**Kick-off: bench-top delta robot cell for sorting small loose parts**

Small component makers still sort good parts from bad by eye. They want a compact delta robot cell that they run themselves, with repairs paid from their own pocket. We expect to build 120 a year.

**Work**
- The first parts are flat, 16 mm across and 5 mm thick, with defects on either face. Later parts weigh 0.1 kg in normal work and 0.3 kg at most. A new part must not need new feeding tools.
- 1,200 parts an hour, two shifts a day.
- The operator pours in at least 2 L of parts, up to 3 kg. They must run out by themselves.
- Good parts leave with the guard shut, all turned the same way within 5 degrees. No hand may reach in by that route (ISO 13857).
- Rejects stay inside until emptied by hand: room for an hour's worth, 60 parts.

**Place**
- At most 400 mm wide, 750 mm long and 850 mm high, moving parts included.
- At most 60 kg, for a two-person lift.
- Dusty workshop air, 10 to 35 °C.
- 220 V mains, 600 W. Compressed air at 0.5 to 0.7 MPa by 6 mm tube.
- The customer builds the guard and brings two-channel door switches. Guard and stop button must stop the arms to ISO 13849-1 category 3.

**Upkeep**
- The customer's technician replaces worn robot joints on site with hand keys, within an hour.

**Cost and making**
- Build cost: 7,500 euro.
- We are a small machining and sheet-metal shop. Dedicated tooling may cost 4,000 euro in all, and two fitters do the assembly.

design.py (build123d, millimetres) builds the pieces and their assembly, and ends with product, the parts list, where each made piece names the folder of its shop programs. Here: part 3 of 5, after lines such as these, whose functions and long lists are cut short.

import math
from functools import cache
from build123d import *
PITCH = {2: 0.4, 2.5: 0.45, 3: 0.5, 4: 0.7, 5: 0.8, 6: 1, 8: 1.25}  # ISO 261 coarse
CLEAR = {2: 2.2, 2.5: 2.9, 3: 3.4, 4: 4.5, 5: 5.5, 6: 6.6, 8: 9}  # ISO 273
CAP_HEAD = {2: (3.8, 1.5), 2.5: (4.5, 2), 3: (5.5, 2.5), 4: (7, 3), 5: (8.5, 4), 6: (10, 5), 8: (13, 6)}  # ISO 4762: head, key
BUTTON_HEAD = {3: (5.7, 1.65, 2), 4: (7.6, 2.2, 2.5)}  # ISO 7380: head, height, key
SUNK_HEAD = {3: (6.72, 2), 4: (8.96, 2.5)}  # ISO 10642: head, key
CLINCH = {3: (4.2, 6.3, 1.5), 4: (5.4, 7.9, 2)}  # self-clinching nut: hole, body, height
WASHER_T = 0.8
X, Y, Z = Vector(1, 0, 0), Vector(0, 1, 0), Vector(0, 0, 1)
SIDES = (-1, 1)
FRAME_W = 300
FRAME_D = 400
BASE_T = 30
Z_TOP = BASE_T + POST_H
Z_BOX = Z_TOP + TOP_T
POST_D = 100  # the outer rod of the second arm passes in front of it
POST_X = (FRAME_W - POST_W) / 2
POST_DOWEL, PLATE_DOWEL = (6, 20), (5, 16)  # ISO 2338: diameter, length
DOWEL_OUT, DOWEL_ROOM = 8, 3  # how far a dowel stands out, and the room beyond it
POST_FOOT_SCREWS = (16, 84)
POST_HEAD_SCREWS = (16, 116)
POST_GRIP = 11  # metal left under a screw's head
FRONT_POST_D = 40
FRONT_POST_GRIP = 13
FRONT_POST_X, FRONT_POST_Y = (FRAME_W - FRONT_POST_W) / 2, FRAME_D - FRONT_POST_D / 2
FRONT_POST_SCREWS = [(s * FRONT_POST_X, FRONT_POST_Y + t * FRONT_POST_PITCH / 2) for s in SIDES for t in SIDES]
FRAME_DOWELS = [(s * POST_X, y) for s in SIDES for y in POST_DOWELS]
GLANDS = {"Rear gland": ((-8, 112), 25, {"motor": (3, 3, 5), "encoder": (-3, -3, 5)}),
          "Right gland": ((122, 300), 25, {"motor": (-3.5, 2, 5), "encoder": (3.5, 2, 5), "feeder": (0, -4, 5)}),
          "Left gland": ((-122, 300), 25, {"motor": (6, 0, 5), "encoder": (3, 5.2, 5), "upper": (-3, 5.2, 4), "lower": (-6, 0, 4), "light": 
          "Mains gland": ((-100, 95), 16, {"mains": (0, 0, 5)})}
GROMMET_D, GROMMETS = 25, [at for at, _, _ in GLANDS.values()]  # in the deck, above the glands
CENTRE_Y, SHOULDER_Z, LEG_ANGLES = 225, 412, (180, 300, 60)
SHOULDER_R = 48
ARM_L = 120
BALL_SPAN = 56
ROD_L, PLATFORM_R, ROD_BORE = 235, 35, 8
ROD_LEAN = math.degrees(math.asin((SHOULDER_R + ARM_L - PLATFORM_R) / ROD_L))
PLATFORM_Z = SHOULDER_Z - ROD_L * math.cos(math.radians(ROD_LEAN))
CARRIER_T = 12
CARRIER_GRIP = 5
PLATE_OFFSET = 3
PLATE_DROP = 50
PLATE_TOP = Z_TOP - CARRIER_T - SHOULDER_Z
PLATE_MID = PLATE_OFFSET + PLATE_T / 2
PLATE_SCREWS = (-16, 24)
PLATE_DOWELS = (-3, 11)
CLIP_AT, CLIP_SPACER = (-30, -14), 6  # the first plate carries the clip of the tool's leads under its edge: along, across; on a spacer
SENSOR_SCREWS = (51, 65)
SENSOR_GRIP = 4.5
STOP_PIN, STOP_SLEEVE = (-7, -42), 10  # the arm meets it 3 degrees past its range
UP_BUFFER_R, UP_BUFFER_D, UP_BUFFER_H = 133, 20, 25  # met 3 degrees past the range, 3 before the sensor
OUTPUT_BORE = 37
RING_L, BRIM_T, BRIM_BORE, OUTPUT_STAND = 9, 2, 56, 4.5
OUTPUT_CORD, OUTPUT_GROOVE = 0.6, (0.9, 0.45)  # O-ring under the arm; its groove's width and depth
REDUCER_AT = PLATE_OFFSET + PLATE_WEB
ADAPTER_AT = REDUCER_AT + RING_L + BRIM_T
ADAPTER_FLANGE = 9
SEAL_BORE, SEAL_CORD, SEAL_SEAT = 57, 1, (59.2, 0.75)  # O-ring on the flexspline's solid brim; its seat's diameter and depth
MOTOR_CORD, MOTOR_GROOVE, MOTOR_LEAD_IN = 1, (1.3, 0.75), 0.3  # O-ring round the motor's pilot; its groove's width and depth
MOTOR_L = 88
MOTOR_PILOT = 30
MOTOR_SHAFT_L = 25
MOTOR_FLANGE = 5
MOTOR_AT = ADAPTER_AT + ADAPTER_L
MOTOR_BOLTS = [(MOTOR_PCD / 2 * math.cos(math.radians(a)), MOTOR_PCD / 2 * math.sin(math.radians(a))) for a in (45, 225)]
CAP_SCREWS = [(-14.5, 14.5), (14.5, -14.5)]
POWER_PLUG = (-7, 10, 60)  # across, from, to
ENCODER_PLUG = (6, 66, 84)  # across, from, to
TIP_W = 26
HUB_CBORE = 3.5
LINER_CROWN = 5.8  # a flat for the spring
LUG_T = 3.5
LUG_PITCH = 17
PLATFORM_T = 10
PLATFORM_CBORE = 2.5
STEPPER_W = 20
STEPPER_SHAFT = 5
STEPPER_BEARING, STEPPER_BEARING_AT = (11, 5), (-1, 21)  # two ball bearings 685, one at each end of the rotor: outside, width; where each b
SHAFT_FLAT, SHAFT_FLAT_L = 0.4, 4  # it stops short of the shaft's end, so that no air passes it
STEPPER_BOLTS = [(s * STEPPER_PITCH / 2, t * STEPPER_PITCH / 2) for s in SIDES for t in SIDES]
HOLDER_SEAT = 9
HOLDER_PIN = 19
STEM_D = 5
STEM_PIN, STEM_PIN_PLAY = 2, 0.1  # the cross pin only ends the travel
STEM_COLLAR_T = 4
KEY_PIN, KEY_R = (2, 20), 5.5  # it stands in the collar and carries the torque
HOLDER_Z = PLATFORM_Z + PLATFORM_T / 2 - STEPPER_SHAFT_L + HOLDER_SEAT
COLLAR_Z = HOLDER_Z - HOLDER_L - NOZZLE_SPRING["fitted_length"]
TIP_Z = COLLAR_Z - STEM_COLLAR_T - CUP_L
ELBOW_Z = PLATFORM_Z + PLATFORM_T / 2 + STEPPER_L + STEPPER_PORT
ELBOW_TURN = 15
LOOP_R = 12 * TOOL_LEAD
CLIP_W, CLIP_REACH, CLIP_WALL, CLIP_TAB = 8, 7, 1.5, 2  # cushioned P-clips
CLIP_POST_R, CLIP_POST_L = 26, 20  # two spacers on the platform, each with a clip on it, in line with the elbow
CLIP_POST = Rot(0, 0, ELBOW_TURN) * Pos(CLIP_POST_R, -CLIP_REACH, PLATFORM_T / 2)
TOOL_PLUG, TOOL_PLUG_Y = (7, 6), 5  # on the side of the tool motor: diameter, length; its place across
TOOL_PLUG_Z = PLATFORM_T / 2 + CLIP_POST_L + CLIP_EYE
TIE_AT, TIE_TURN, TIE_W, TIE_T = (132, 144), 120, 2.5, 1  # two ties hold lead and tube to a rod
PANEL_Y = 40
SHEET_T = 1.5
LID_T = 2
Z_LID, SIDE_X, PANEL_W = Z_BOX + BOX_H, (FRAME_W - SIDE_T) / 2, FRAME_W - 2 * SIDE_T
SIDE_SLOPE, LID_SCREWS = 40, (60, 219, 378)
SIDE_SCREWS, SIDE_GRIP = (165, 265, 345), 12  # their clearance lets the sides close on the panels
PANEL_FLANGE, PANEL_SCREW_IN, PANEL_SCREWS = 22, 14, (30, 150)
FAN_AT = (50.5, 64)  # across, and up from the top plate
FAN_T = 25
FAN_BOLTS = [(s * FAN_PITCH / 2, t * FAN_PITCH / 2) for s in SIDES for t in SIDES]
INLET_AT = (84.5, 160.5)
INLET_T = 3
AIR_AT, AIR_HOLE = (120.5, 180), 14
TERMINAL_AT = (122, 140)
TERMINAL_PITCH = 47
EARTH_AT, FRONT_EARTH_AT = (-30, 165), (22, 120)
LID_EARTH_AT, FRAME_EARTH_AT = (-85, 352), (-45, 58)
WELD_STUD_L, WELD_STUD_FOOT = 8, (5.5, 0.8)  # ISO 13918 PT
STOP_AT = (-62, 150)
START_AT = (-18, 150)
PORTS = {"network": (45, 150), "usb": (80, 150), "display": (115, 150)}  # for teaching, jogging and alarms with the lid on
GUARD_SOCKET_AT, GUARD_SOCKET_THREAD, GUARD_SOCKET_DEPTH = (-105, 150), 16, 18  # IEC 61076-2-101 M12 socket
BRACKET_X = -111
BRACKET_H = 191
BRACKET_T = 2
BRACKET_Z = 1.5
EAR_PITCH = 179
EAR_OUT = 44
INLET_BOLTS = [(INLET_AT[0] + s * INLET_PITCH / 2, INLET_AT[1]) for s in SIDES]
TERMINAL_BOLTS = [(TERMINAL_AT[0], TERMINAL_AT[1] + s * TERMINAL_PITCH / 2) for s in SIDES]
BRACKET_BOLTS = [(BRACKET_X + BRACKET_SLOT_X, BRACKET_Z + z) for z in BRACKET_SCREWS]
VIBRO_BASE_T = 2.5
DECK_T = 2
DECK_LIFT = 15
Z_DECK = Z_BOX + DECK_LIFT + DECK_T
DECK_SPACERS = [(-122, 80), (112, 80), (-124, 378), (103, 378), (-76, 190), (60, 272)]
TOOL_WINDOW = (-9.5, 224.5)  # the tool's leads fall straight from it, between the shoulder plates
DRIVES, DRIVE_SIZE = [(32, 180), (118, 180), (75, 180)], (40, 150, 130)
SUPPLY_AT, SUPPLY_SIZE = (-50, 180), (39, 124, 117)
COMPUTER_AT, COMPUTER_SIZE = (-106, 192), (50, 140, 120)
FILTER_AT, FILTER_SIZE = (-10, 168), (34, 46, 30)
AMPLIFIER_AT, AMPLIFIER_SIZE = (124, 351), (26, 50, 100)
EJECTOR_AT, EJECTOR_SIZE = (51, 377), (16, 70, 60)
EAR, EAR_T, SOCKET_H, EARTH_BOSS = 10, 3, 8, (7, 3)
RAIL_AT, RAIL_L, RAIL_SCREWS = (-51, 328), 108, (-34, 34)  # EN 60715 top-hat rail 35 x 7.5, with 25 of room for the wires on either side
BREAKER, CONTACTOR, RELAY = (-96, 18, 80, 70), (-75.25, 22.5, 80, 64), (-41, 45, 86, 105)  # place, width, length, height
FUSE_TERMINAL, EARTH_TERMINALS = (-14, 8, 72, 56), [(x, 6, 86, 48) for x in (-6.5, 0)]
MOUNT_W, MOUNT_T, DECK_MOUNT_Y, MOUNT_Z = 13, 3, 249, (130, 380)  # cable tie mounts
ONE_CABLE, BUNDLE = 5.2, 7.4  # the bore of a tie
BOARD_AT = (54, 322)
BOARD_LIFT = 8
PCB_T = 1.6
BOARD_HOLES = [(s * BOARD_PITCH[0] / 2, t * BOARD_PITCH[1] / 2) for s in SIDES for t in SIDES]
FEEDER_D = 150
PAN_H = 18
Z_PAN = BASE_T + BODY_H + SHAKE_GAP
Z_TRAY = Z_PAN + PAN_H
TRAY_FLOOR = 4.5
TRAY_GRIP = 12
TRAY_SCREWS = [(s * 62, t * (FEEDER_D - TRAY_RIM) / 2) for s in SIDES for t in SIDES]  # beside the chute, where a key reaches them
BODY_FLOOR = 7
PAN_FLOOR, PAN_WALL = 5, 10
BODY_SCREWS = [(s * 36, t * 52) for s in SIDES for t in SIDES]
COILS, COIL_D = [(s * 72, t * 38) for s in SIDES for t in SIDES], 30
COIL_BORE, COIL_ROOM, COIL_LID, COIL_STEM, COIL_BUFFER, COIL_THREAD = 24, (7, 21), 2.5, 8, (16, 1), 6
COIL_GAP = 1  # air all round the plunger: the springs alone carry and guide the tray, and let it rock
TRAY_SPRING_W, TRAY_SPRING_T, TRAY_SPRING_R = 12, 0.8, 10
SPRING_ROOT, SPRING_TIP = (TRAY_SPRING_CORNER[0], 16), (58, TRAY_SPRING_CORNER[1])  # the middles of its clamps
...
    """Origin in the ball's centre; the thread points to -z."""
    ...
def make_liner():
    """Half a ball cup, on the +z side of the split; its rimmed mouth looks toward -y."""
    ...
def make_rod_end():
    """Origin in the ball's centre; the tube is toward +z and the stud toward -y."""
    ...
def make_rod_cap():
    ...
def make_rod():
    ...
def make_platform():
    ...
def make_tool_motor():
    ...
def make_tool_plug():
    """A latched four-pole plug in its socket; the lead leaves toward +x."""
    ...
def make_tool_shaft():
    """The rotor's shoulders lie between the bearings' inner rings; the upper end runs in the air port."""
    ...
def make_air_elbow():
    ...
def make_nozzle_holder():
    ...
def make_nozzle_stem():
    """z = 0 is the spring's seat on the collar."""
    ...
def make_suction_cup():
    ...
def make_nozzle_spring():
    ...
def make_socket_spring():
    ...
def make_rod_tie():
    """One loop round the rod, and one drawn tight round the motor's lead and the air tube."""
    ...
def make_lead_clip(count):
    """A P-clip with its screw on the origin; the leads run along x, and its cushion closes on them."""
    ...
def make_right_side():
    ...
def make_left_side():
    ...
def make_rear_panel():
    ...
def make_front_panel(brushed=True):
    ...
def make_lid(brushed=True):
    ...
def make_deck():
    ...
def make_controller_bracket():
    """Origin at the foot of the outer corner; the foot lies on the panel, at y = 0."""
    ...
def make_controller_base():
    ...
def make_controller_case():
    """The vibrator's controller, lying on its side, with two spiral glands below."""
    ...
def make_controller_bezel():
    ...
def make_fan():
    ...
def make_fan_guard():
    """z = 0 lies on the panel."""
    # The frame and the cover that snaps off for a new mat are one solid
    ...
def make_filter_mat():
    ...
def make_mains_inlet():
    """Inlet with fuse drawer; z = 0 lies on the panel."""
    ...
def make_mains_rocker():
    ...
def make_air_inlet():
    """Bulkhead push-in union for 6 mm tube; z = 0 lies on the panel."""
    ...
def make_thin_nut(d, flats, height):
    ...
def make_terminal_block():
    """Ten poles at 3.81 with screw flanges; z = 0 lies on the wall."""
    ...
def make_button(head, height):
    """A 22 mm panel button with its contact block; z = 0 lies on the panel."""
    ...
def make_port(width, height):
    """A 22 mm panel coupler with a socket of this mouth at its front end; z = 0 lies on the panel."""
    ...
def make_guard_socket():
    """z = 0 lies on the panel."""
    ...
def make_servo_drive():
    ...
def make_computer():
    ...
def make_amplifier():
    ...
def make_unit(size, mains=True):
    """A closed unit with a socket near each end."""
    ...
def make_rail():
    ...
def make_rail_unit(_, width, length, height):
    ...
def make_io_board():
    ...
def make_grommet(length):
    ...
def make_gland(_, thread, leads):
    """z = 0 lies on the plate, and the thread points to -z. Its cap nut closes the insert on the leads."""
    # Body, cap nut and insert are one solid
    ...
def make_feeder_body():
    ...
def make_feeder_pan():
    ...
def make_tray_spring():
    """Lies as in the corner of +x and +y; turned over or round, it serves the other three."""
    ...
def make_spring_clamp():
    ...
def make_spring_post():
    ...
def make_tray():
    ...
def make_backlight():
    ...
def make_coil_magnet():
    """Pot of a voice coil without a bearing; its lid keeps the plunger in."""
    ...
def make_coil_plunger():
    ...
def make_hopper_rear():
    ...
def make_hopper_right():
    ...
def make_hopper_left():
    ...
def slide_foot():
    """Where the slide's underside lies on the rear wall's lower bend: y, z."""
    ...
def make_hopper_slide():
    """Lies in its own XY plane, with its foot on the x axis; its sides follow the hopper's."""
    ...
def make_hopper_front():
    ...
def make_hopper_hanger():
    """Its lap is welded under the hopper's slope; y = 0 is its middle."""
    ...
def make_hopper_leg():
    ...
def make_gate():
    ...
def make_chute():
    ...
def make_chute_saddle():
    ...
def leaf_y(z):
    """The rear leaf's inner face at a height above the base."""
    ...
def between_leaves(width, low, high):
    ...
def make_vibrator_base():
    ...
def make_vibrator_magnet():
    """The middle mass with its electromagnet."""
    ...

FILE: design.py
def make_vibrator_top():
    with BuildPart() as top:
        between_leaves(32, 62, VIBRATOR_TOP)
        block(32, (-3, 10), (VIBRATOR_TOP - 3, VIBRATOR_TOP))
        for s in SIDES:
            block((s * 13, s * 16), (-3, 10), (66, VIBRATOR_TOP))
        holes([(0, y, VIBRATOR_TOP) for y in SADDLE_SCREWS], -Z, 5, 11)
    return top.part


def make_vibrator_leaf():
    """Lies in its own XY plane, with its origin at the middle clamp."""
    with BuildPart() as leaf:
        block(LEAF_W, (-27, 37), (0, LEAF_T))
        holes([(s * CLAMP_PITCH / 2, y, 0) for s in SIDES for y in CLAMP_PLACES], Z, 4.2, LEAF_T)
    return leaf.part


def make_vibrator_clamp():
    with BuildPart() as clamp:
        prism(rounded_rectangle(LEAF_W + 1, 7, 1), Z, LEAF_T, LEAF_T + 2.5)
        screws = [(s * CLAMP_PITCH / 2, 0) for s in SIDES]
        pegs(level(screws, 0), Z, 4, LEAF_T)
        pegs(level(screws, LEAF_T + 2.5), Z, 6.5, 4)
        holes(level(screws, LEAF_T + 6.5), -Z, 3, 2)
    return clamp.part


def make_vibrator_cheek():
    with BuildPart() as cheek:
        block((0, CHEEK_T), 54, 20)
    return cheek.part


def make_cheek_head():
    # The head of one of a cheek's screws with its washer, without the shank
    with BuildPart() as head:
        turned((0, 0), (3.5, 0), (3.5, 1.5), (2.75, 1.5), (2.75, 4.5), (0, 4.5))
        prism(hexagon(CAP_HEAD[3][1]), Z, 3, 4.5, Mode.SUBTRACT)
    return head.part


def make_vibrator_foot():
    with BuildPart() as foot:
        turned((CLEAR[4] / 2, 0), (4.8, 0), (4.8, 2), (4, 2), (4, FOOT_H - 2), (4.8, FOOT_H - 2), (4.8, FOOT_H), (CLEAR[4] / 2, FOOT_H))
    return foot.part


# ---------------------------------------------------------------- cameras, outfeed, bin
def camera_holes():
    return [spot(CAMERA, -CAMERA_W / 2, 0, s * CAMERA_PITCH / 2) for s in SIDES]


def make_camera():
    with BuildPart() as camera:
        block(CAMERA_W, CAMERA_W, CAMERA_L)
        chamfer(camera.edges().filter_by(Axis.Z), 1.5)
        low = -CAMERA_L / 2
        turned((0, low), (12.7, low), (12.7, low - 5), (LENS_D / 2 - 1, low - 5), (LENS_D / 2 - 1, low - 22), (LENS_D / 2, low - 22), (LENS_D / 2, low - LENS_L),
               (11, low - LENS_L), (9, low - LENS_L + 3), (0, low - LENS_L + 3))
        holes([(-CAMERA_W / 2, 0, s * CAMERA_PITCH / 2) for s in SIDES], X, 3, 6)
    return camera.part


def make_camera_bracket():
    """Origin under the top plate, in the face that the camera lies on."""
    mid, origin = CAMERA_BRACKET_T / 2, Vector(CAMERA_AT[0] - CAMERA_W / 2, CAMERA_AT[1], Z_TOP)
    with BuildPart() as bracket:
        prism(bent_section([(-CAMERA_BRACKET_FOOT, -mid), (-mid, -mid), (-mid, CAMERA_AT[2] - Z_TOP - 18)], CAMERA_BRACKET_T), Y, -CAMERA_BRACKET_W / 2, CAMERA_BRACKET_W / 2)
        holes([Vector(p) - origin for p in camera_holes()], -X, CLEAR[3], CAMERA_BRACKET_T)
        prism(slots(12, CLEAR[4], moved(CAMERA_BRACKET_SCREWS, -origin.X, -origin.Y)), Z, -CAMERA_BRACKET_T, 0, Mode.SUBTRACT)
    return bracket.part


def make_uplook_camera():
    with BuildPart() as camera:
        block(36, 36, (0, 3))
        pegs([(0, 0, 3)], Z, 30, 27)
        turned((0, 30), (8, 30), (8, PILLAR_H + 4), (6, PILLAR_H + 4), (5, PILLAR_H + 2), (0, PILLAR_H + 2))
        holes(level(UPLOOK_SCREWS, 0), Z, CLEAR[3], 3)
    return camera.part


def make_square_light():
    with BuildPart() as light:
        prism(rounded_rectangle(RING_W, RING_W, 4), Z, 0, RING_H)
        turned((0, 0), (10, 0), (10, 3), (24, RING_H), (0, RING_H), mode=Mode.SUBTRACT)
        counterbored(level(RING_PILLARS, RING_H), -Z, 4, RING_H - PILLAR_GRIP, RING_H)
    return light.part


def make_tray_light():
    """z = 0 lies on the post; the swivel turns the head to the tray's middle."""
    neck = (0, 0, TRAY_LIGHT_REACH)
    aim = (Vector(spot(TRAY_LIGHT.inverse(), 0, CENTRE_Y, Z_TRAY + TRAY_FLOOR)) - Vector(neck)).normalized()
    with BuildPart() as light:
        block((-40, 8), (-6, 16), (0, TRAY_LIGHT_FOOT_T))
        pegs([(0, 0, 0)], Z, 8, TRAY_LIGHT_REACH)
        with Locations(neck):
            Sphere(6)
        pegs([neck], aim, *TRAY_LIGHT_HEAD)
        holes(level(TRAY_LIGHT_SCREWS, 0), Z, CLEAR[4], TRAY_LIGHT_FOOT_T)
    return light.part


def roller_axes(x):
    return [(x, y, 0) for y in (0, OUTFEED_L)]

def make_conveyor_frame():
    """Origin in the middle of the inner roller; the belt runs toward +y. Two sides with the rollers' bearings, the bed under the belt, and four feet."""
    inner, outer, r = BELT_W / 2 + BELT_PLAY, OUTFEED_W / 2, ROLLER_D / 2
    side = rounded_rectangle(OUTFEED_L + 2 * OUTFEED_DROP, OUTFEED_DROP + OUTFEED_RISE, 4, [(OUTFEED_L / 2, (OUTFEED_RISE - OUTFEED_DROP) / 2)])
    with BuildPart() as frame:
        for s in SIDES:
            prism(side, X, *sorted((s * inner, s * outer)))
        block(2 * inner, (OUTFEED_DROP, OUTFEED_L - OUTFEED_DROP), (r - OUTFEED_BED, r - 0.1))
        for x, y in OUTFEED_PILLARS:
            block((math.copysign(outer, x), x + math.copysign(OUTFEED_FOOT / 2, x)), (y - OUTFEED_FOOT / 2, y + OUTFEED_FOOT / 2), (-OUTFEED_DROP, PILLAR_GRIP - OUTFEED_DROP))
        holes(level(OUTFEED_PILLARS, -OUTFEED_DROP), Z, CLEAR[4], PILLAR_GRIP)
        holes(roller_axes(-outer), X, ROLLER_SHAFT + 0.05, OUTFEED_W)
        holes([(-outer, y, 0) for y in TUNNEL_SCREWS], X, 4, OUTFEED_W)
    return frame.part


def make_conveyor_roller(beyond):
    """Lies along x; the driven one's shaft reaches beyond the frame, into the gearmotor."""
    shoulder = BELT_W + 2 * BELT_PLAY - 0.2
    with BuildPart() as roller:
        pegs([(-shoulder / 2, 0, 0)], X, ROLLER_D, shoulder)
        pegs([(-OUTFEED_W / 2, 0, 0)], X, ROLLER_SHAFT, OUTFEED_W + beyond)
    return roller.part


def make_conveyor_belt():
    with BuildPart() as belt:
        for d, mode in ((ROLLER_D + 2 * BELT_T, Mode.ADD), (ROLLER_D, Mode.SUBTRACT)):
            prism(slots(OUTFEED_L + d, d, [(OUTFEED_L / 2, 0)], 0), X, -BELT_W / 2, BELT_W / 2, mode)
    return belt.part


def make_conveyor_motor():
    """z = 0 lies on the frame."""
    d, length = GEARMOTOR
    with BuildPart() as motor:
        turned((0, 0), (d / 2, 0), (d / 2, length / 2), (d / 2 - 1, length / 2), (d / 2 - 1, length, 2), (0, length))
        holes([(0, 0, 0)], Z, ROLLER_SHAFT + 0.05, ROLLER_D / 2 + 1)
    return motor.part


def make_outfeed_tunnel():
    """A hood over the belt, round which the user's guard closes; it has the conveyor's origin."""
    x, top = (OUTFEED_W + SHEET_T) / 2, Z_BELT - Z_OUTFEED + TUNNEL_CLEAR + SHEET_T / 2
    with BuildPart() as tunnel:
        prism(bent_section([(-x, -TUNNEL_SKIRT), (-x, top), (x, top), (x, -TUNNEL_SKIRT)], SHEET_T), Y, TUNNEL_Y, TUNNEL_Y + TUNNEL_L)
        holes([(-OUTFEED_W, y, 0) for y in TUNNEL_SCREWS], X, CLEAR[4], 2 * OUTFEED_W)
    return tunnel.part


def bin_outline(grow, at=((0, 0),)):
    return rounded_rectangle(BIN_SIZE[0] + 2 * grow, BIN_SIZE[1] + 2 * grow, BIN_R + grow, at)


def make_reject_bin():
    with BuildPart() as bin_:
        prism(bin_outline(0), Z, 0, BIN_SIZE[2])
        prism(bin_outline(-BIN_WALL), Z, BIN_WALL, BIN_SIZE[2], Mode.SUBTRACT)
        chamfer(bin_.edges().group_by(Axis.Z)[-1], BIN_CHAMFER)
    return bin_.part


# ---------------------------------------------------------------- standard parts
@cache
def make_cap_screw(m, length):
    with BuildPart() as screw:
        turned((0, -length), (m / 2, -length), (m / 2, 0), (CAP_HEAD[m][0] / 2, 0), (CAP_HEAD[m][0] / 2, m), (0, m))
        prism(hexagon(CAP_HEAD[m][1]), Z, 0.45 * m, m, Mode.SUBTRACT)
    return screw.part


@cache
def make_button_screw(m, length):
    head, height, key = BUTTON_HEAD[m]
    with BuildPart() as screw:
        turned((0, -length), (m / 2, -length), (m / 2, 0), (head / 2, 0), (head / 2, 0.3), (0.38 * head, 0.7 * height), (0.65 * key, height), (0, height))
        prism(hexagon(key), Z, 0.4 * height, height, Mode.SUBTRACT)
    return screw.part


@cache
def make_sunk_screw(m, length):
    head, key = SUNK_HEAD[m]
    with BuildPart() as screw:
        turned((0, -length), (m / 2, -length), (m / 2, (m - head) / 2), (head / 2, 0), (0, 0))
        prism(hexagon(key), Z, -1.7, 0, Mode.SUBTRACT)
    return screw.part


def make_set_screw(m, length):
    with BuildPart() as screw:
        turned((0, -length), (m / 2 - 0.35, -length), (m / 2, 0.35 - length), (m / 2, 0), (0, 0))
        prism(hexagon(m / 2), Z, -1.2, 0, Mode.SUBTRACT)
    return screw.part


@cache
def make_dowel(d, length):
    with BuildPart() as dowel:
        pegs([(0, 0, 0)], Z, d, length)
        chamfer(dowel.edges().filter_by(GeomType.CIRCLE), d / 10)
    return dowel.part


@cache
def make_clinch_nut(m):
    hole, body, height = CLINCH[m]
    with BuildPart() as nut:
        turned((m / 2, -0.9), (hole / 2, -0.9), (hole / 2, 0), (body / 2, 0), (body / 2, height), (m / 2, height))
    return nut.part


@cache
def make_ring(bore, outside, height):
    with BuildPart() as ring:
        turned((bore / 2, 0), (outside / 2, 0), (outside / 2, height), (bore / 2, height))
    return ring.part


@cache
def make_clinch_stud(m, length):
    with BuildPart() as stud:
        pegs([(0, 0, 0)], Z, m, length)
    return stud.part


def make_weld_stud():
    with BuildPart() as stud:
        pegs([(0, 0, 0)], Z, *WELD_STUD_FOOT)
        pegs([(0, 0, 0)], Z, 4, WELD_STUD_L)
    return stud.part


def make_lock_nut():
    with BuildPart() as nut:
        prism(hexagon(7), Z, 0, 3.2)
        turned((0, 3.2), (3.3, 3.2), (3.3, 4.5), (2.8, 5), (0, 5))
        holes([(0, 0, 0)], Z, 4, 5)
    return nut.part


@cache
def make_cable_mount(bore):
    """An adhesive base with its tie; the cable runs along y."""
    with BuildPart() as mount:
        block(MOUNT_W, MOUNT_W, (0, MOUNT_T))
        pegs([(0, -TIE_W / 2, MOUNT_T + bore / 2 + 0.5)], Y, bore + 2, TIE_W)
        holes([(0, -TIE_W / 2, MOUNT_T + bore / 2 + 0.5)], Y, bore, TIE_W)
    return mount.part


@cache
def make_spacer(length, m=4):
    """Hexagon spacer, male below and female above."""
    with BuildPart() as spacer:
        prism(hexagon(CAP_HEAD[m][0]), Z, 0, length)
        pegs([(0, 0, 0)], -Z, m, 2 * m)
        holes([(0, 0, length)], -Z, m, 2.5 * m)
    return spacer.part


@cache
def make_o_ring(bore, cord):
    with BuildPart() as ring:
        Torus((bore + cord) / 2, cord / 2)
    return ring.part


# ---------------------------------------------------------------- motion and wiring
def shoulder_angles(x, y, z):
    """The three shoulder angles that bring the cup to a point."""
    move = {}
    for k, leg in enumerate(LEGS, 1):
        u, v, w = spot(leg.inverse(), x, y, z + PLATFORM_Z - TIP_Z)
        u += PLATFORM_R - SHOULDER_R
        reach = math.hypot(u, w)
        move[f"shoulder {k}"] = round(math.degrees(math.atan2(-w, u) - math.acos((ARM_L ** 2 + reach ** 2 + v ** 2 - ROD_L ** 2) / (2 * ARM_L * reach))), 1)
    return move


def cable(d, *corners, finish="black rubber", sheath=None):
    """A cable along straight runs with round bends; a corner is a point on the frame, or (body, point) in a loop that moves. A core bends as its sheath does."""
    bodies = [c[0] if isinstance(c[0], str) else "frame" for c in corners]
    points = [Vector(c[1] if isinstance(c[0], str) else c) for c in corners]
    runs = [b - a for a, b in zip(points, points[1:])]
    ways = [r.normalized() for r in runs]
    radii = [LOOP_R if isinstance(c[0], str) else 5 * (sheath or d) for c in corners[1:-1]]
    wanted = [0] + [r * math.tan(math.radians(a.get_angle(b)) / 2) for r, a, b in zip(radii, ways, ways[1:])] + [0]
    share = [min(1, (r.length - 0.5) / max(a + b, 1e-6)) for r, a, b in zip(runs, wanted, wanted[1:])]
    through = [(bodies[0], points[0], ways[0])]
    for k in range(1, len(runs)):
        tangent = wanted[k] * min(share[k - 1], share[k])
        through += [(bodies[k], points[k] - ways[k - 1] * tangent, ways[k - 1]), (bodies[k], points[k] + ways[k] * tangent, ways[k])]
    through.append((bodies[-1], points[-1], ways[-1]))
    return {"d": d, "finish": finish, "through": [[body, [round(v, 2) for v in p], [round(v, 4) for v in way]] for body, p, way in through]}


def over(a, b, z):
    """Up from a, across at a height, and down to b."""
    return a, (*a[:2], z), (*b[:2], z), b


def names(piece, count, first=1):
    return [f"{piece}-{k}" for k in range(first, first + count)]


def put(copies, way, travel=40):
    return {"put": [copies] if isinstance(copies, str) else copies, "from": [round(v, 6) for v in way], "travel": travel}


def group(name, *steps):
    first = steps[0]
    return {"group": name, "steps": [{"put": [first] if isinstance(first, str) else first}, *steps[1:]]}


def made(folder, material, finish, **more):
    return {"folder": folder, "material": material, "finish": finish, **more}


def bought(name, finish, material, grams, **more):
    return {"bought": name, "finish": finish, "material": material, "grams": grams, **more}


def threads(m, points, way, length, male=False, pitch=None):
    return [{"male": male, "d": m, "pitch": pitch or PITCH[m], "from": list(p), "to": list(Vector(p) + Vector(way) * length)} for p in points]


# ---------------------------------------------------------------- assembly
ARM_SIDE = [leg * Pos(SHOULDER_R, 0, 0) * Rot(90, 0, 0) for leg in LEGS]  # on the shoulder axis, z away from the motor
MOTOR_SIDE = [leg * Pos(SHOULDER_R, 0, 0) * Rot(-90, 0, 0) for leg in LEGS]  # z toward the motor
PLATES = [p * Pos(0, 0, -PLATE_OFFSET) for p in ARM_SIDE]
REDUCERS = [p * Pos(0, 0, REDUCER_AT) for p in MOTOR_SIDE]
ADAPTERS = [p * Pos(0, 0, ADAPTER_AT) for p in MOTOR_SIDE]
MOTORS = [p * Pos(0, 0, MOTOR_AT) for p in MOTOR_SIDE]
RODS = [leg * Pos(SHOULDER_R + ARM_L, s * BALL_SPAN / 2, 0) * Rot(0, ROD_LEAN, 0) * BELOW * Rot(0, 0, 90 + 90 * s) for leg in LEGS for s in SIDES]  # from the elbow ball: z down the rod, y away from the arm
EYES = [eye for rod in RODS for eye in (rod, rod * Pos(0, 0, ROD_L) * Rot(0, 180, 0))]
STUDS = [Pos(eye.position) * Rot(0, 0, LEG_ANGLES[k // 4]) * Rot(-90 * SIDES[k // 2 % 2], 0, 0) for k, eye in enumerate(EYES)]
PLATFORM = Pos(0, CENTRE_Y, PLATFORM_Z)
HOLDER = Pos(0, CENTRE_Y, HOLDER_Z)
ELBOW = Pos(0, CENTRE_Y, ELBOW_Z) * Rot(0, 0, ELBOW_TURN)
TIES = [RODS[3] * Pos(0, 0, at) * Rot(0, 0, TIE_TURN) for at in TIE_AT]
CLIP_SEAT = Pos(spot(PLATES[0], CLIP_AT[0], -PLATE_DROP, CLIP_AT[1])) * Rot(0, 0, 90) * BELOW
CLIP = CLIP_SEAT * Pos(0, 0, CLIP_SPACER)
CLIP_POSTS = [PLATFORM * CLIP_POST * Pos(0, 0, k * (CLIP_POST_L + CLIP_TAB)) for k in (0, 1)]
WRIST_CLIPS = [p * Pos(0, 0, CLIP_POST_L) for p in CLIP_POSTS]  # the lead's, and the tube's above it
REAR = Pos(0, PANEL_Y, Z_BOX)
FRONT = Pos(0, FRAME_D, Z_BOX) * Rot(0, 0, 180)
BRACKET = REAR * Pos(BRACKET_X, 0, BRACKET_Z)
CONTROLLER = BRACKET * Pos(0, 0, BRACKET_H / 2)
FEEDER = Pos(0, CENTRE_Y, BASE_T)
PAN = Pos(0, CENTRE_Y, Z_PAN)
FEEDER_PLUG = FEEDER * Pos(FEEDER_TERMINAL[0], -FEEDER_D / 2, FEEDER_TERMINAL[1]) * Rot(90, 0, 0) * Rot(0, 0, 90)
TRAY_SPRINGS = [FEEDER * Pos(0, 0, LEDGE_H + TRAY_SPRING_T / 2) * turn for turn in (Rot(0, 0, 180), Rot(0, 180, 0), BELOW, Rot(0, 0, 0))]
SPRING_ROOTS, SPRING_TIPS = ([FEEDER * Pos(s * x, t * y, LEDGE_H + TRAY_SPRING_T) for s in SIDES for t in SIDES] for x, y in (SPRING_ROOT, SPRING_TIP))  # on the springs' upper faces
OUTFEED = Pos(*OUTFEED_AT, Z_OUTFEED)
OUTFEED_DRIVE = OUTFEED * Pos(OUTFEED_W / 2, OUTFEED_L, 0) * Rot(0, 90, 0)
STANDS = [Pos(0, sum(LEG_BOLT_Y) / 2, 0) * Rot(0, 0, a) for a in (180, 0)]
VIBRATOR = Pos(0, 0, BASE_T)
LEAVES = [VIBRATOR * Pos(0, leaf_y(CLAMP_Z[1]) + y, CLAMP_Z[1]) * Rot(90 + LEAF_LEAN, 0, 0) * Rot(0, turn, 0) for y, turn in ((0, 0), (VIBRATOR_L, 180))]


def outside(panel, point, lift=0):
    """A place on a panel, with z pointing out of the box."""
    return panel * Pos(point[0], -lift, point[1]) * Rot(90, 0, 0)


def inside(panel, point, lift=0):
    return panel * Pos(point[0], SHEET_T + lift, point[1]) * Rot(-90, 0, 0)


def on_deck(at, turn=0):
    return Pos(*at, Z_DECK) * Rot(0, 0, turn)


# Where each earth lug's toothed washer lies: rear panel, front panel, lid, top plate
EARTHS = [inside(REAR, EARTH_AT), inside(FRONT, FRONT_EARTH_AT), Pos(*LID_EARTH_AT, Z_LID - WELD_STUD_FOOT[1]) * BELOW, Pos(*FRAME_EARTH_AT, Z_BOX)]
SECOND_LUG = EARTHS[0] * Pos(0, 0, 2 * WASHER_T + 3.2)  # the inlet's earth has the first nut to itself
POST_MOUNTS = [Pos(s * POST_X, POST_D, z) * Rot(-90, 0, 0) for s in SIDES for z in MOUNT_Z]
FRONT_MOUNTS = [Pos(-FRONT_POST_X, FRAME_D - FRONT_POST_D, z) * Rot(90, 0, 0) for z in MOUNT_Z]
DECK_MOUNT = on_deck((TOOL_WINDOW[0], DECK_MOUNT_Y))
TUNNEL_MOUNT = OUTFEED * Pos(OUTFEED_W / 2 + SHEET_T, TUNNEL_Y + TUNNEL_L / 2, 0) * Rot(0, 90, 0)


if __name__ == "__main__":
    shoulder_plate, adapter, upper_arm, rear_post, front_post = make_shoulder_plate(), make_motor_adapter(), make_upper_arm(), make_rear_post(), make_front_post()
    bearing_ring, circular_spline, flexspline, wave_generator = make_bearing_ring(), make_circular_spline(), make_flexspline(), make_wave_generator()
    housing, stator, rotor, brake, encoder, encoder_cap = make_motor_housing(), make_motor_stator(), make_motor_rotor(), make_motor_brake(), make_motor_encoder(), make_encoder_cap()
    front_bearing, rear_bearing, cap_head = make_motor_bearing(19, 6), make_motor_bearing(16, 5), make_encoder_cap_head()
    power_plug, encoder_plug, sensor, rod_tie = make_motor_plug(*POWER_PLUG[1:]), make_motor_plug(*ENCODER_PLUG[1:]), make_home_sensor(), make_rod_tie()
    stop_sleeve, up_buffer = make_ring(POST_DOWEL[0] - 0.2, STOP_SLEEVE, DOWEL_OUT), make_buffer(UP_BUFFER_D, UP_BUFFER_H, 6, 10)
    lock_nut, toothed_washer, lug = make_lock_nut(), make_ring(4.3, 8, WASHER_T), make_ring(4.3, 8.6, WASHER_T)
    ball_stud, liner, rod_end, rod_cap, rod = make_ball_stud(), make_liner(), make_rod_end(), make_rod_cap(), make_rod()
    drive, magnet, plunger, tray_spring = make_servo_drive(), make_coil_magnet(), make_coil_plunger(), make_tray_spring()
    hanger, hopper_leg, leaf, clamp, cheek, foot = make_hopper_hanger(), make_hopper_leg(), make_vibrator_leaf(), make_vibrator_clamp(), make_vibrator_cheek(), make_vibrator_foot()
    nut, washer, button_nut, deck_grommet = make_thin_nut(4, 7, 3.2), make_ring(4.3, 9, WASHER_T), make_thin_nut(22, 27, 5), make_grommet(2 * DECK_T)
    terminal_block, earth_terminal, cheek_head = make_terminal_block(), make_rail_unit(*EARTH_TERMINALS[0]), make_cheek_head()
    coil_buffer, spring_clamp, spring_post = make_ring(COIL_STEM + 2 * COIL_GAP, *COIL_BUFFER), make_spring_clamp(), make_spring_post()
    socket_spring, wrist_clip, tool_bearing = make_socket_spring(), make_lead_clip(1), make_motor_bearing(*STEPPER_BEARING, STEPPER_SHAFT)
    rear_gland, right_gland, left_gland, mains_gland = (Pos(*gland[0], Z_TOP) * BELOW * make_gland(*gland) for gland in GLANDS.values())
    assembly = Compound(children=[
        Pos(0, 0, 0) * make_base(),  # Base-1
        *[Pos(s * POST_X, 0, BASE_T) * rear_post for s in SIDES],  # Rear post
        *[Pos(s * FRONT_POST_X, FRONT_POST_Y, BASE_T) * Rot(0, 0, 90 + 90 * s) * front_post for s in SIDES],  # Front post
        Pos(0, 0, Z_TOP) * make_top_plate(),  # Top plate-1
        *[Pos(x, y, z) * make_dowel(*POST_DOWEL) for z in (BASE_T - DOWEL_OUT, Z_TOP + DOWEL_OUT - POST_DOWEL[1]) for x, y in FRAME_DOWELS],  # Post dowel
        *[Pos(s * POST_X, y, BASE_T - POST_GRIP) * BELOW * make_cap_screw(8, 25) for s in SIDES for y in POST_FOOT_SCREWS],  # Post screw
        *[Pos(s * POST_X, y, Z_TOP + POST_GRIP) * make_cap_screw(8, 25) for s in SIDES for y in POST_HEAD_SCREWS],  # Post screw
        *[Pos(x, y, BASE_T - FRONT_POST_GRIP) * BELOW * make_cap_screw(6, 25) for x, y in FRONT_POST_SCREWS],  # Front post screw
        *[Pos(x, y, Z_TOP + FRONT_POST_GRIP) * make_cap_screw(6, 25) for x, y in FRONT_POST_SCREWS],  # Front post screw
        rear_gland,  # Rear gland-1
        right_gland,  # Right gland-1
        left_gland,  # Left gland-1
        mains_gland,  # Mains gland-1
        *[Pos(x, y, Z_TOP) * BELOW * up_buffer for x, y in UP_BUFFERS],  # Upper buffer

        Pos(0, CENTRE_Y, Z_TOP - CARRIER_T) * make_carrier(),  # Carrier-1
        *[Pos(x, CENTRE_Y + y, Z_BOX) * make_cap_screw(6, 30) for x, y in CARRIER_SCREWS],  # Carrier screw
        *[Pos(x, CENTRE_Y + y, Z_TOP + DOWEL_OUT - PLATE_DOWEL[1]) * make_dowel(*PLATE_DOWEL) for x, y in CARRIER_DOWEL],  # Carrier dowel
        *[p * shoulder_plate for p in PLATES],  # Shoulder plate
        *[leg * Pos(SHOULDER_R + s, PLATE_MID, PLATE_TOP + CARRIER_GRIP) * make_cap_screw(6, 16) for leg in LEGS for s in PLATE_SCREWS],  # Plate screw
        *[leg * Pos(SHOULDER_R + s, PLATE_MID, PLATE_TOP + DOWEL_OUT - PLATE_DOWEL[1]) * make_dowel(*PLATE_DOWEL) for leg in LEGS for s in PLATE_DOWELS],  # Plate dowel
        *[p * bearing_ring for p in REDUCERS],  # Output bearing
        *[p * flexspline for p in REDUCERS],  # Flexspline
        *[p * circular_spline for p in REDUCERS],  # Circular spline
        *[p * wave_generator for p in REDUCERS],  # Wave generator
        *[p * Pos(0, 0, -MOTOR_SHAFT_L - 3) * BELOW * make_cap_screw(3, 8) for p in MOTORS],  # Shaft screw
        *[p * Pos(0, 0, SEAL_SEAT[1] / 2) * make_o_ring(SEAL_BORE, SEAL_CORD) for p in ADAPTERS],  # Adapter seal
        *[p * Pos(0, 0, -MOTOR_GROOVE[1] / 2) * make_o_ring(MOTOR_PILOT, MOTOR_CORD) for p in MOTORS],  # Motor seal
        *[p * Pos(0, 0, OUTPUT_GROOVE[1] / 2 - OUTPUT_STAND) * make_o_ring(OUTPUT_BORE, OUTPUT_CORD) for p in REDUCERS],  # Output seal
        *[p * adapter for p in ADAPTERS],  # Motor adapter
        *[p * Pos(x, y, ADAPTER_FLANGE) * make_cap_screw(3, 25) for p in ADAPTERS for x, y in REDUCER_BOLTS],  # Reducer screw
        *[p * housing for p in MOTORS],  # Motor housing
        *[p * stator for p in MOTORS],  # Motor stator
        *[p * rotor for p in MOTORS],  # Motor rotor
        *[p * front_bearing for p in MOTORS],  # Motor front bearing
        *[p * Pos(0, 0, 40) * rear_bearing for p in MOTORS],  # Motor rear bearing
        *[p * brake for p in MOTORS],  # Motor brake
        *[p * encoder for p in MOTORS],  # Motor encoder
        *[p * encoder_cap for p in MOTORS],  # Encoder cap
        *[p * Pos(x, y, MOTOR_L) * cap_head for p in MOTORS for x, y in CAP_SCREWS],  # Encoder cap head
        *[p * Pos(POWER_PLUG[0], 0, 0) * power_plug for p in MOTORS],  # Power plug
        *[p * Pos(ENCODER_PLUG[0], 0, 0) * encoder_plug for p in MOTORS],  # Encoder plug
        *[p * Pos(x, y, MOTOR_FLANGE) * make_cap_screw(4, 12) for p in MOTORS for x, y in MOTOR_BOLTS],  # Motor screw
        *[p * sensor for p in PLATES],  # Home sensor
        *[p * Pos(0, y, SENSOR_GRIP) * make_cap_screw(3, 10) for p in PLATES for y in SENSOR_SCREWS],  # Sensor screw
        *[p * Pos(*STOP_PIN, DOWEL_OUT - POST_DOWEL[1]) * make_dowel(*POST_DOWEL) for p in PLATES],  # Stop pin
        *[p * Pos(*STOP_PIN, 0) * stop_sleeve for p in PLATES],  # Stop sleeve
        *[p * upper_arm for p in ARM_SIDE],  # Upper arm
        *[p * Pos(x, y, TIP_W / 2 - HUB_CBORE) * make_cap_screw(3, 20) for p in ARM_SIDE for x, y in OUTPUT_BOLTS],  # Arm screw
        CLIP_SEAT * make_ring(3.2, 6, CLIP_SPACER),  # Clip spacer-1
        CLIP * make_lead_clip(2),  # Lead clip-1
        CLIP * Pos(0, 0, CLIP_TAB) * make_cap_screw(3, 16),  # Clip screw-1

        *[p * ball_stud for p in STUDS],  # Ball stud
        *[p * rod for p in RODS],  # Rod
        *[p * rod_end for p in EYES],  # Rod end
        *[p * rod_cap for p in EYES],  # Rod cap
        *[p * Rot(0, turn, 0) * liner for p in EYES for turn in (0, 180)],  # Liner
        *[p * Pos(0, 0, LINER_CROWN) * socket_spring for p in EYES],  # Socket spring
        *[p * Pos(s * LUG_PITCH / 2, 0, LUG_T) * make_cap_screw(2, 8) for p in EYES for s in SIDES],  # Cap screw
        *[p * rod_tie for p in TIES],  # Rod tie
        PLATFORM * make_platform(),  # Platform-1
        PLATFORM * Pos(0, 0, PLATFORM_T / 2) * make_tool_motor(),  # Tool motor-1
        PLATFORM * Pos(0, 0, PLATFORM_T / 2) * make_tool_shaft(),  # Tool shaft-1
        *[PLATFORM * Pos(0, 0, PLATFORM_T / 2 + z) * tool_bearing for z in STEPPER_BEARING_AT],  # Tool motor bearing
        PLATFORM * Pos(STEPPER_W / 2, TOOL_PLUG_Y, TOOL_PLUG_Z) * make_tool_plug(),  # Tool plug-1
        *[p * make_spacer(CLIP_POST_L, 3) for p in CLIP_POSTS],  # Clip post
        *[p * wrist_clip for p in WRIST_CLIPS],  # Wrist clip
        WRIST_CLIPS[1] * Pos(0, 0, CLIP_TAB) * make_cap_screw(3, 8),  # Wrist clip screw-1
        *[PLATFORM * Pos(x, y, PLATFORM_CBORE - PLATFORM_T / 2) * BELOW * make_cap_screw(2, 10) for x, y in STEPPER_BOLTS],  # Tool motor screw
        ELBOW * make_air_elbow(),  # Air elbow-1
        HOLDER * make_nozzle_holder(),  # Nozzle holder-1
        HOLDER * Pos(SHAFT_FLAT - STEPPER_SHAFT / 2 - 4, 0, -HOLDER_SEAT / 2) * Rot(0, -90, 0) * make_set_screw(3, 4),  # Holder screw-1
        HOLDER * Pos(STEM_D / 2, 5, -HOLDER_PIN) * Rot(90, 0, 0) * make_dowel(STEM_PIN, 10),  # Stem pin-1
        Pos(0, CENTRE_Y, COLLAR_Z) * make_nozzle_stem(),  # Nozzle stem-1
        Pos(-KEY_R, CENTRE_Y, COLLAR_Z - STEM_COLLAR_T) * make_dowel(*KEY_PIN),  # Key pin-1
        Pos(0, CENTRE_Y, COLLAR_Z) * make_nozzle_spring(),  # Nozzle spring-1
        Pos(0, CENTRE_Y, COLLAR_Z - STEM_COLLAR_T) * make_suction_cup(),  # Suction cup-1

        Pos(-SIDE_X, 0, Z_BOX) * make_left_side(),  # Left side-1
        Pos(SIDE_X, 0, Z_BOX) * make_right_side(),  # Right side-1
        *[Pos(s * SIDE_X, y, Z_BOX - SIDE_GRIP) * BELOW * make_cap_screw(4, 20) for s in SIDES for y in SIDE_SCREWS],  # Side screw
        REAR * make_rear_panel(),  # Rear panel-1
        FRONT * make_front_panel(),  # Front panel-1
        *[p * Pos(s * (PANEL_W / 2 - SHEET_T), PANEL_SCREW_IN, z) * Rot(0, -90 * s, 0) * make_clinch_nut(4) for p in (REAR, FRONT) for s in SIDES for z in PANEL_SCREWS],  # Panel nut
        *[p * Pos(s * FRAME_W / 2, PANEL_SCREW_IN, z) * Rot(0, 90 * s, 0) * make_sunk_screw(4, 12) for p in (REAR, FRONT) for s in SIDES for z in PANEL_SCREWS],  # Panel screw
        Pos(0, 0, Z_LID) * make_lid(),  # Lid-1
        *[Pos(s * SIDE_X, y, Z_LID + LID_T) * make_button_screw(4, 10) for s in SIDES for y in LID_SCREWS],  # Lid screw
        inside(REAR, FAN_AT) * make_fan(),  # Fan-1
        outside(REAR, FAN_AT) * make_fan_guard(),  # Fan guard-1
        outside(REAR, FAN_AT) * make_filter_mat(),  # Filter mat-1
        *[inside(REAR, p, FAN_T) * make_cap_screw(4, 35) for p in moved(FAN_BOLTS, *FAN_AT)],  # Fan screw
        outside(REAR, INLET_AT) * make_mains_inlet(),  # Mains inlet-1
        outside(REAR, INLET_AT) * make_mains_rocker(),  # Mains rocker-1
        outside(REAR, TERMINAL_AT) * terminal_block,  # Terminal block-1
        *[inside(REAR, p) * make_clinch_nut(3) for p in INLET_BOLTS],  # Socket nut
        *[inside(REAR, p) * make_thin_nut(3, 5.5, 2.4) for p in TERMINAL_BOLTS],  # Terminal nut
        *[outside(REAR, p, INLET_T) * make_button_screw(3, 8) for p in INLET_BOLTS + TERMINAL_BOLTS],  # Socket screw
        outside(REAR, AIR_AT) * make_air_inlet(),  # Air inlet-1
        inside(REAR, AIR_AT) * make_thin_nut(AIR_HOLE, 17, 4),  # Air inlet nut-1
        inside(REAR, EARTH_AT, -SHEET_T) * make_clinch_stud(4, 12),  # Earth stud-1
        inside(FRONT, FRONT_EARTH_AT, -SHEET_T) * make_clinch_stud(4, 8),  # Front earth stud-1
        Pos(*LID_EARTH_AT, Z_LID) * BELOW * make_weld_stud(),  # Lid earth stud-1
        EARTHS[3] * Pos(0, 0, 2 * WASHER_T) * make_cap_screw(4, 10),  # Frame earth screw-1
        *[p * toothed_washer for p in EARTHS],  # Earth washer
        *[p * Pos(0, 0, WASHER_T) * lug for p in EARTHS],  # Earth lug
        SECOND_LUG * lug,  # Earth lug-5
        *[p * Pos(0, 0, 2 * WASHER_T) * nut for p in EARTHS[:3]],  # Earth nut
        SECOND_LUG * Pos(0, 0, WASHER_T) * nut,  # Earth nut-4

        *[inside(REAR, p) * make_clinch_nut(4) for p in BRACKET_BOLTS],  # Bracket nut
        BRACKET * make_controller_bracket(),  # Controller bracket-1
        *[outside(REAR, p, BRACKET_T) * make_button_screw(4, 8) for p in BRACKET_BOLTS],  # Bracket screw
        CONTROLLER * make_controller_base(),  # Controller base-1
        CONTROLLER * make_controller_case(),  # Vibrator controller-1
        CONTROLLER * make_controller_bezel(),  # Controller bezel-1
        *[CONTROLLER * Pos(-BRACKET_T, -EAR_OUT, s * EAR_PITCH / 2) * Rot(0, 90, 0) * make_clinch_stud(4, 10) for s in SIDES],  # Controller stud
        *[CONTROLLER * Pos(VIBRO_BASE_T, -EAR_OUT, s * EAR_PITCH / 2) * Rot(0, 90, 0) * lock_nut for s in SIDES],  # Controller nut
        outside(FRONT, STOP_AT) * make_button(40, 28),  # Stop button-1
        outside(FRONT, START_AT) * make_button(22, 16),  # Start button-1
        outside(FRONT, PORTS["network"]) * make_port(11.7, 8.5),  # Network port-1
        outside(FRONT, PORTS["usb"]) * make_port(12.5, 5.1),  # USB port-1
        outside(FRONT, PORTS["display"]) * make_port(14, 4.6),  # Display port-1
        *[inside(FRONT, p) * button_nut for p in (STOP_AT, START_AT, *PORTS.values())],  # Button nut
        outside(FRONT, GUARD_SOCKET_AT) * make_guard_socket(),  # Guard socket-1
        inside(FRONT, GUARD_SOCKET_AT) * make_thin_nut(GUARD_SOCKET_THREAD, 19, 3),  # Guard socket nut-1

        *[Pos(x, y, Z_BOX) * make_spacer(DECK_LIFT) for x, y in DECK_SPACERS],  # Deck spacer
        Pos(0, 0, Z_BOX + DECK_LIFT) * make_deck(),  # Deck-1
        *[on_deck(p) * make_cap_screw(4, 8) for p in DECK_SPACERS],  # Deck screw
        *[on_deck(p) * deck_grommet for p in GROMMETS + [TOOL_WINDOW]],  # Deck grommet
        *[on_deck(p) * drive for p in DRIVES],  # Servo drive
        on_deck(SUPPLY_AT) * make_unit(SUPPLY_SIZE),  # Power supply-1
        on_deck(COMPUTER_AT) * make_computer(),  # Vision controller-1
        on_deck(FILTER_AT) * make_unit(FILTER_SIZE),  # Mains filter-1
        on_deck(AMPLIFIER_AT) * make_amplifier(),  # Coil amplifier-1
        on_deck(EJECTOR_AT, 90) * make_unit(EJECTOR_SIZE, mains=False),  # Vacuum ejector-1
        *[on_deck(p) * Pos(0, 0, EAR_T) * make_cap_screw(4, 8) for p in UNIT_SCREWS],  # Unit screw
        *[on_deck(p) * Pos(0, 0, -DECK_T) * BELOW * make_clinch_nut(4) for p in UNIT_SCREWS + RAIL_BOLTS],  # Deck nut
        on_deck(RAIL_AT) * make_rail(),  # Rail-1
        *[on_deck(p) * Pos(0, 0, 1) * make_button_screw(4, 6) for p in RAIL_BOLTS],  # Rail screw
        on_deck((BREAKER[0], RAIL_AT[1])) * make_rail_unit(*BREAKER),  # Breaker-1
        on_deck((CONTACTOR[0], RAIL_AT[1])) * make_rail_unit(*CONTACTOR),  # Contactor-1
        on_deck((RELAY[0], RAIL_AT[1])) * make_rail_unit(*RELAY),  # Safety relay-1
        on_deck((FUSE_TERMINAL[0], RAIL_AT[1])) * make_rail_unit(*FUSE_TERMINAL),  # Fuse terminal-1
        *[on_deck((unit[0], RAIL_AT[1])) * earth_terminal for unit in EARTH_TERMINALS],  # Earth terminal
        *[p * make_cable_mount(ONE_CABLE) for p in POST_MOUNTS + [TUNNEL_MOUNT]],  # Cable mount
        *[p * make_cable_mount(BUNDLE) for p in FRONT_MOUNTS + [DECK_MOUNT]],  # Bundle mount
        *[on_deck(p) * Pos(0, 0, -DECK_T) * make_ring(3, CLINCH[3][0], BOARD_LIFT + DECK_T) for p in moved(BOARD_HOLES, *BOARD_AT)],  # Board standoff
        on_deck(BOARD_AT) * Pos(0, 0, BOARD_LIFT) * make_io_board(),  # IO board-1
        *[on_deck(p) * Pos(0, 0, BOARD_LIFT + PCB_T) * make_button_screw(3, 6) for p in moved(BOARD_HOLES, *BOARD_AT)],  # Board screw

        FEEDER * make_feeder_body(),  # Feeder body-1
        *[FEEDER * Pos(x, y, BODY_FLOOR) * make_cap_screw(5, 16) for x, y in BODY_SCREWS],  # Feeder screw
        *[FEEDER * Pos(x, y, BODY_FLOOR) * magnet for x, y in COILS],  # Voice coil magnet
        *[FEEDER * Pos(x, y, BODY_FLOOR) * Rot(0, 0, 180 * (x > 0)) * plunger for x, y in COILS],  # Voice coil plunger
        *[FEEDER * Pos(x, y, BODY_FLOOR + z) * coil_buffer for x, y in COILS for z in (COIL_ROOM[0], COIL_ROOM[1] - COIL_BUFFER[1])],  # Voice coil buffer
        *[FEEDER * Pos(x, y, 0) * BELOW * make_sunk_screw(4, 12) for x, y in COILS],  # Magnet screw
        *[PAN * Pos(x, y, PAN_FLOOR) * make_sunk_screw(4, 12) for x, y in COILS],  # Plunger screw
        *[p * tray_spring for p in TRAY_SPRINGS],  # Tray spring
        *[p * Rot(0, 0, 90) * spring_clamp for p in SPRING_ROOTS],  # Spring clamp
        *[p * Pos(0, 0, -TRAY_SPRING_T) * BELOW * spring_clamp for p in SPRING_TIPS],  # Spring clamp
        *[p * spring_post for p in SPRING_TIPS],  # Spring post
        *[FEEDER * Pos(x, y, LEDGE_H + TRAY_SPRING_T + SPRING_CLAMP_T) * make_cap_screw(3, 10) for x, y in ROOT_SCREWS],  # Spring root screw
        *[FEEDER * Pos(x, y, LEDGE_H - SPRING_CLAMP_T) * BELOW * make_cap_screw(3, 10) for x, y in TIP_SCREWS],  # Spring tip screw
        *[PAN * Pos(x, y, PAN_FLOOR) * make_sunk_screw(3, 12) for x, y in TIP_SCREWS],  # Spring post screw
        FEEDER_PLUG * terminal_block,  # Feeder terminal-1
        *[FEEDER_PLUG * Pos(0, s * TERMINAL_PITCH / 2, 3) * make_button_screw(3, 8) for s in SIDES],  # Feeder terminal screw
        PAN * make_feeder_pan(),  # Feeder pan-1
        PAN * Pos(0, 0, PAN_FLOOR) * make_backlight(),  # Backlight board-1
        *[PAN * Pos(x, y, PAN_FLOOR + PCB_T) * make_button_screw(3, 6) for x, y in LIGHT_HOLES],  # Backlight screw
        PAN * Pos(0, 0, PAN_H) * make_tray(),  # Tray-1
        *[PAN * Pos(x, y, PAN_H + TRAY_GRIP) * make_cap_screw(3, 20) for x, y in TRAY_SCREWS],  # Tray screw

        VIBRATOR * make_vibrator_base(),  # Vibrator base-1
        VIBRATOR * make_vibrator_magnet(),  # Vibrator magnet-1
        VIBRATOR * make_vibrator_top(),  # Vibrator top-1
        *[p * leaf for p in LEAVES],  # Vibrator leaf
        *[p * Pos(0, y, 0) * clamp for y in CLAMP_PLACES for p in LEAVES],  # Vibrator clamp
        *[VIBRATOR * Pos(s * CHEEK_AT[0], *CHEEK_AT[1:]) * Rot(0, 0, 90 - 90 * s) * cheek for s in SIDES],  # Vibrator cheek
        *[VIBRATOR * Pos(s * (CHEEK_AT[0] + CHEEK_T), CHEEK_AT[1] + y, CHEEK_AT[2] + z) * Rot(0, 90 * s, 0) * cheek_head for s in SIDES for y, z in CHEEK_HEADS],  # Cheek head
        *[VIBRATOR * Pos(x, y, 0) * foot for x, y in VIBRATOR_FEET],  # Vibrator foot
        *[VIBRATOR * Pos(x, y, VIBRATOR_BASE_H) * make_cap_screw(4, 30) for x, y in VIBRATOR_FEET],  # Vibrator screw
        VIBRATOR * Pos(0, 0, VIBRATOR_TOP) * make_chute_saddle(),  # Chute saddle-1
        *[VIBRATOR * Pos(0, y, VIBRATOR_TOP + SADDLE_GRIP) * make_cap_screw(5, 16) for y in SADDLE_SCREWS],  # Saddle screw
        Pos(0, 0, CHUTE_Z) * make_chute(),  # Chute-1
        *[Pos(x, y, CHUTE_Z + SHEET_T) * BELOW * make_clinch_stud(4, 12) for x, y in CHUTE_STUDS],  # Chute stud
        *[Pos(x, y, CHUTE_Z - SADDLE_T) * BELOW * lock_nut for x, y in CHUTE_STUDS],  # Chute nut
        *[p * hopper_leg for p in STANDS],  # Hopper leg
        *[Pos(x, y, BASE_T + LEG_T) * make_cap_screw(4, 12) for x, y in LEG_BOLTS],  # Leg screw
        *[p * hanger for p in STANDS],  # Hopper hanger
        *[Pos(s * (LEG_X - LEG_T), y, z) * Rot(0, -90 * s, 0) * make_clinch_nut(4) for s in SIDES for y in LEG_BOLT_Y for z in HANGER_BOLT_Z],  # Hanger nut
        *[Pos(s * (LEG_X + LEG_T), y, z) * Rot(0, 90 * s, 0) * washer for s in SIDES for y in LEG_BOLT_Y for z in HANGER_BOLT_Z],  # Hanger washer
        *[Pos(s * (LEG_X + LEG_T + WASHER_T), y, z) * Rot(0, 90 * s, 0) * make_cap_screw(4, 12) for s in SIDES for y in LEG_BOLT_Y for z in HANGER_BOLT_Z],  # Hanger screw
        Pos(0, 0, 0) * make_hopper_rear(),  # Hopper rear-1
        Pos(0, 0, 0) * make_hopper_left(),  # Hopper left-1
        Pos(0, 0, 0) * make_hopper_right(),  # Hopper right-1
        Pos(0, *slide_foot()) * Rot(180 - SLIDE_SLOPE, 0, 0) * make_hopper_slide(),  # Hopper slide-1
        Pos(0, HOPPER_Y[1], 0) * make_hopper_front(),  # Hopper front-1
        Pos(0, HOPPER_Y[1], GATE_END) * make_gate(),  # Gate-1
        *[Pos(x, HOPPER_Y[1] - SHEET_T, GATE_STUD_Z) * Rot(-90, 0, 0) * make_clinch_stud(4, 10) for x in GATE_STUDS],  # Gate stud
        *[Pos(x, HOPPER_Y[1] + SHEET_T, GATE_STUD_Z) * Rot(-90, 0, 0) * washer for x in GATE_STUDS],  # Gate washer
        *[Pos(x, HOPPER_Y[1] + SHEET_T + WASHER_T, GATE_STUD_Z) * Rot(-90, 0, 0) * lock_nut for x in GATE_STUDS],  # Gate nut

        Pos(CAMERA_AT[0] - CAMERA_W / 2, CAMERA_AT[1], Z_TOP) * make_camera_bracket(),  # Camera bracket-1
        *[Pos(x, y, Z_TOP - CAMERA_BRACKET_T) * BELOW * make_cap_screw(4, 10) for x, y in CAMERA_BRACKET_SCREWS],  # Camera bracket screw
        CAMERA * make_camera(),  # Tray camera-1
        *[Pos(x - CAMERA_BRACKET_T, y, z) * Rot(0, -90, 0) * make_cap_screw(3, 8) for x, y, z in camera_holes()],  # Camera screw
        Pos(*UPLOOK_AT, BASE_T) * make_uplook_camera(),  # Upward camera-1
        *[Pos(x, y, BASE_T + 3) * make_cap_screw(3, 8) for x, y in moved(UPLOOK_SCREWS, *UPLOOK_AT)],  # Upward camera screw
        *[Pos(x, y, BASE_T) * make_spacer(PILLAR_H) for x, y in PILLARS],  # Pillar
        Pos(*UPLOOK_AT, BASE_T + PILLAR_H) * make_square_light(),  # Square light-1
        TRAY_LIGHT * make_tray_light(),  # Tray light-1
        *[TRAY_LIGHT * Pos(x, y, TRAY_LIGHT_FOOT_T) * make_cap_screw(4, 12) for x, y in TRAY_LIGHT_SCREWS],  # Tray light screw
        OUTFEED * make_conveyor_frame(),  # Conveyor frame-1
        OUTFEED * make_conveyor_roller(0),  # Idler roller-1
        OUTFEED * Pos(0, OUTFEED_L, 0) * make_conveyor_roller(ROLLER_D / 2),  # Drive roller-1
        OUTFEED * make_conveyor_belt(),  # Conveyor belt-1
        OUTFEED_DRIVE * make_conveyor_motor(),  # Conveyor motor-1
        *[Pos(x, y, BASE_T + PILLAR_H + PILLAR_GRIP) * make_cap_screw(4, 12) for x, y in PILLARS],  # Pillar screw
        OUTFEED * make_outfeed_tunnel(),  # Outfeed tunnel-1
        *[OUTFEED * Pos(s * (OUTFEED_W / 2 + SHEET_T), y, 0) * Rot(0, 90 * s, 0) * make_button_screw(4, 6) for s in SIDES for y in TUNNEL_SCREWS],  # Tunnel screw
        Pos(*BIN_AT, BASE_T - BIN_RECESS) * make_reject_bin(),  # Reject bin-1
    ])

    ALU, STEEL = "aluminium 6061-T6", "steel DC01"
    BLACK, RED, POWDER, GREEN = "#18181a anodised", "#8c1212 anodised", "#1c1c1e paint", "#3fa060 plastic"
    REDUCER = "strain wave reducer unit, size 14 flat, 31:1, with Oldham hub, crossed-roller bearing and lip seal"
    SERVO = "AC servo motor 100 W 220 V 1.1 A 0.32 N m, 40 flange, with shaft seal, 24 V brake and 23-bit absolute encoder"
    STEPPER = "hollow-shaft stepper motor NEMA 8, 0.6 A 0.02 N m, with rotary air port and latched plug"
    VOICE_COIL = "voice coil actuator 30 x 30, 24 V 10 N, without bearing, with rubber end buffers and a locating pin"
    CONVEYOR = "mini belt conveyor 50 x 240, 65 mm/s, with DC gear motor 24 V 4 W, 0.2 N m at 60 rpm"
    LINEAR = "linear vibrator, solenoid actuator on leaf springs, 220 V 15 W"
    VIBRO = "variable-frequency vibrator controller 220 V 1.5 A, with isolated 24 V run input"
    INLET = "IEC C14 mains inlet 250 V 10 A with 6.3 A fuse and two-pole rocker switch"
    GUARD = "fan filter guard 120"
    TERMINAL = "through-wall terminal block, 10 poles at 3.81, 8 A"
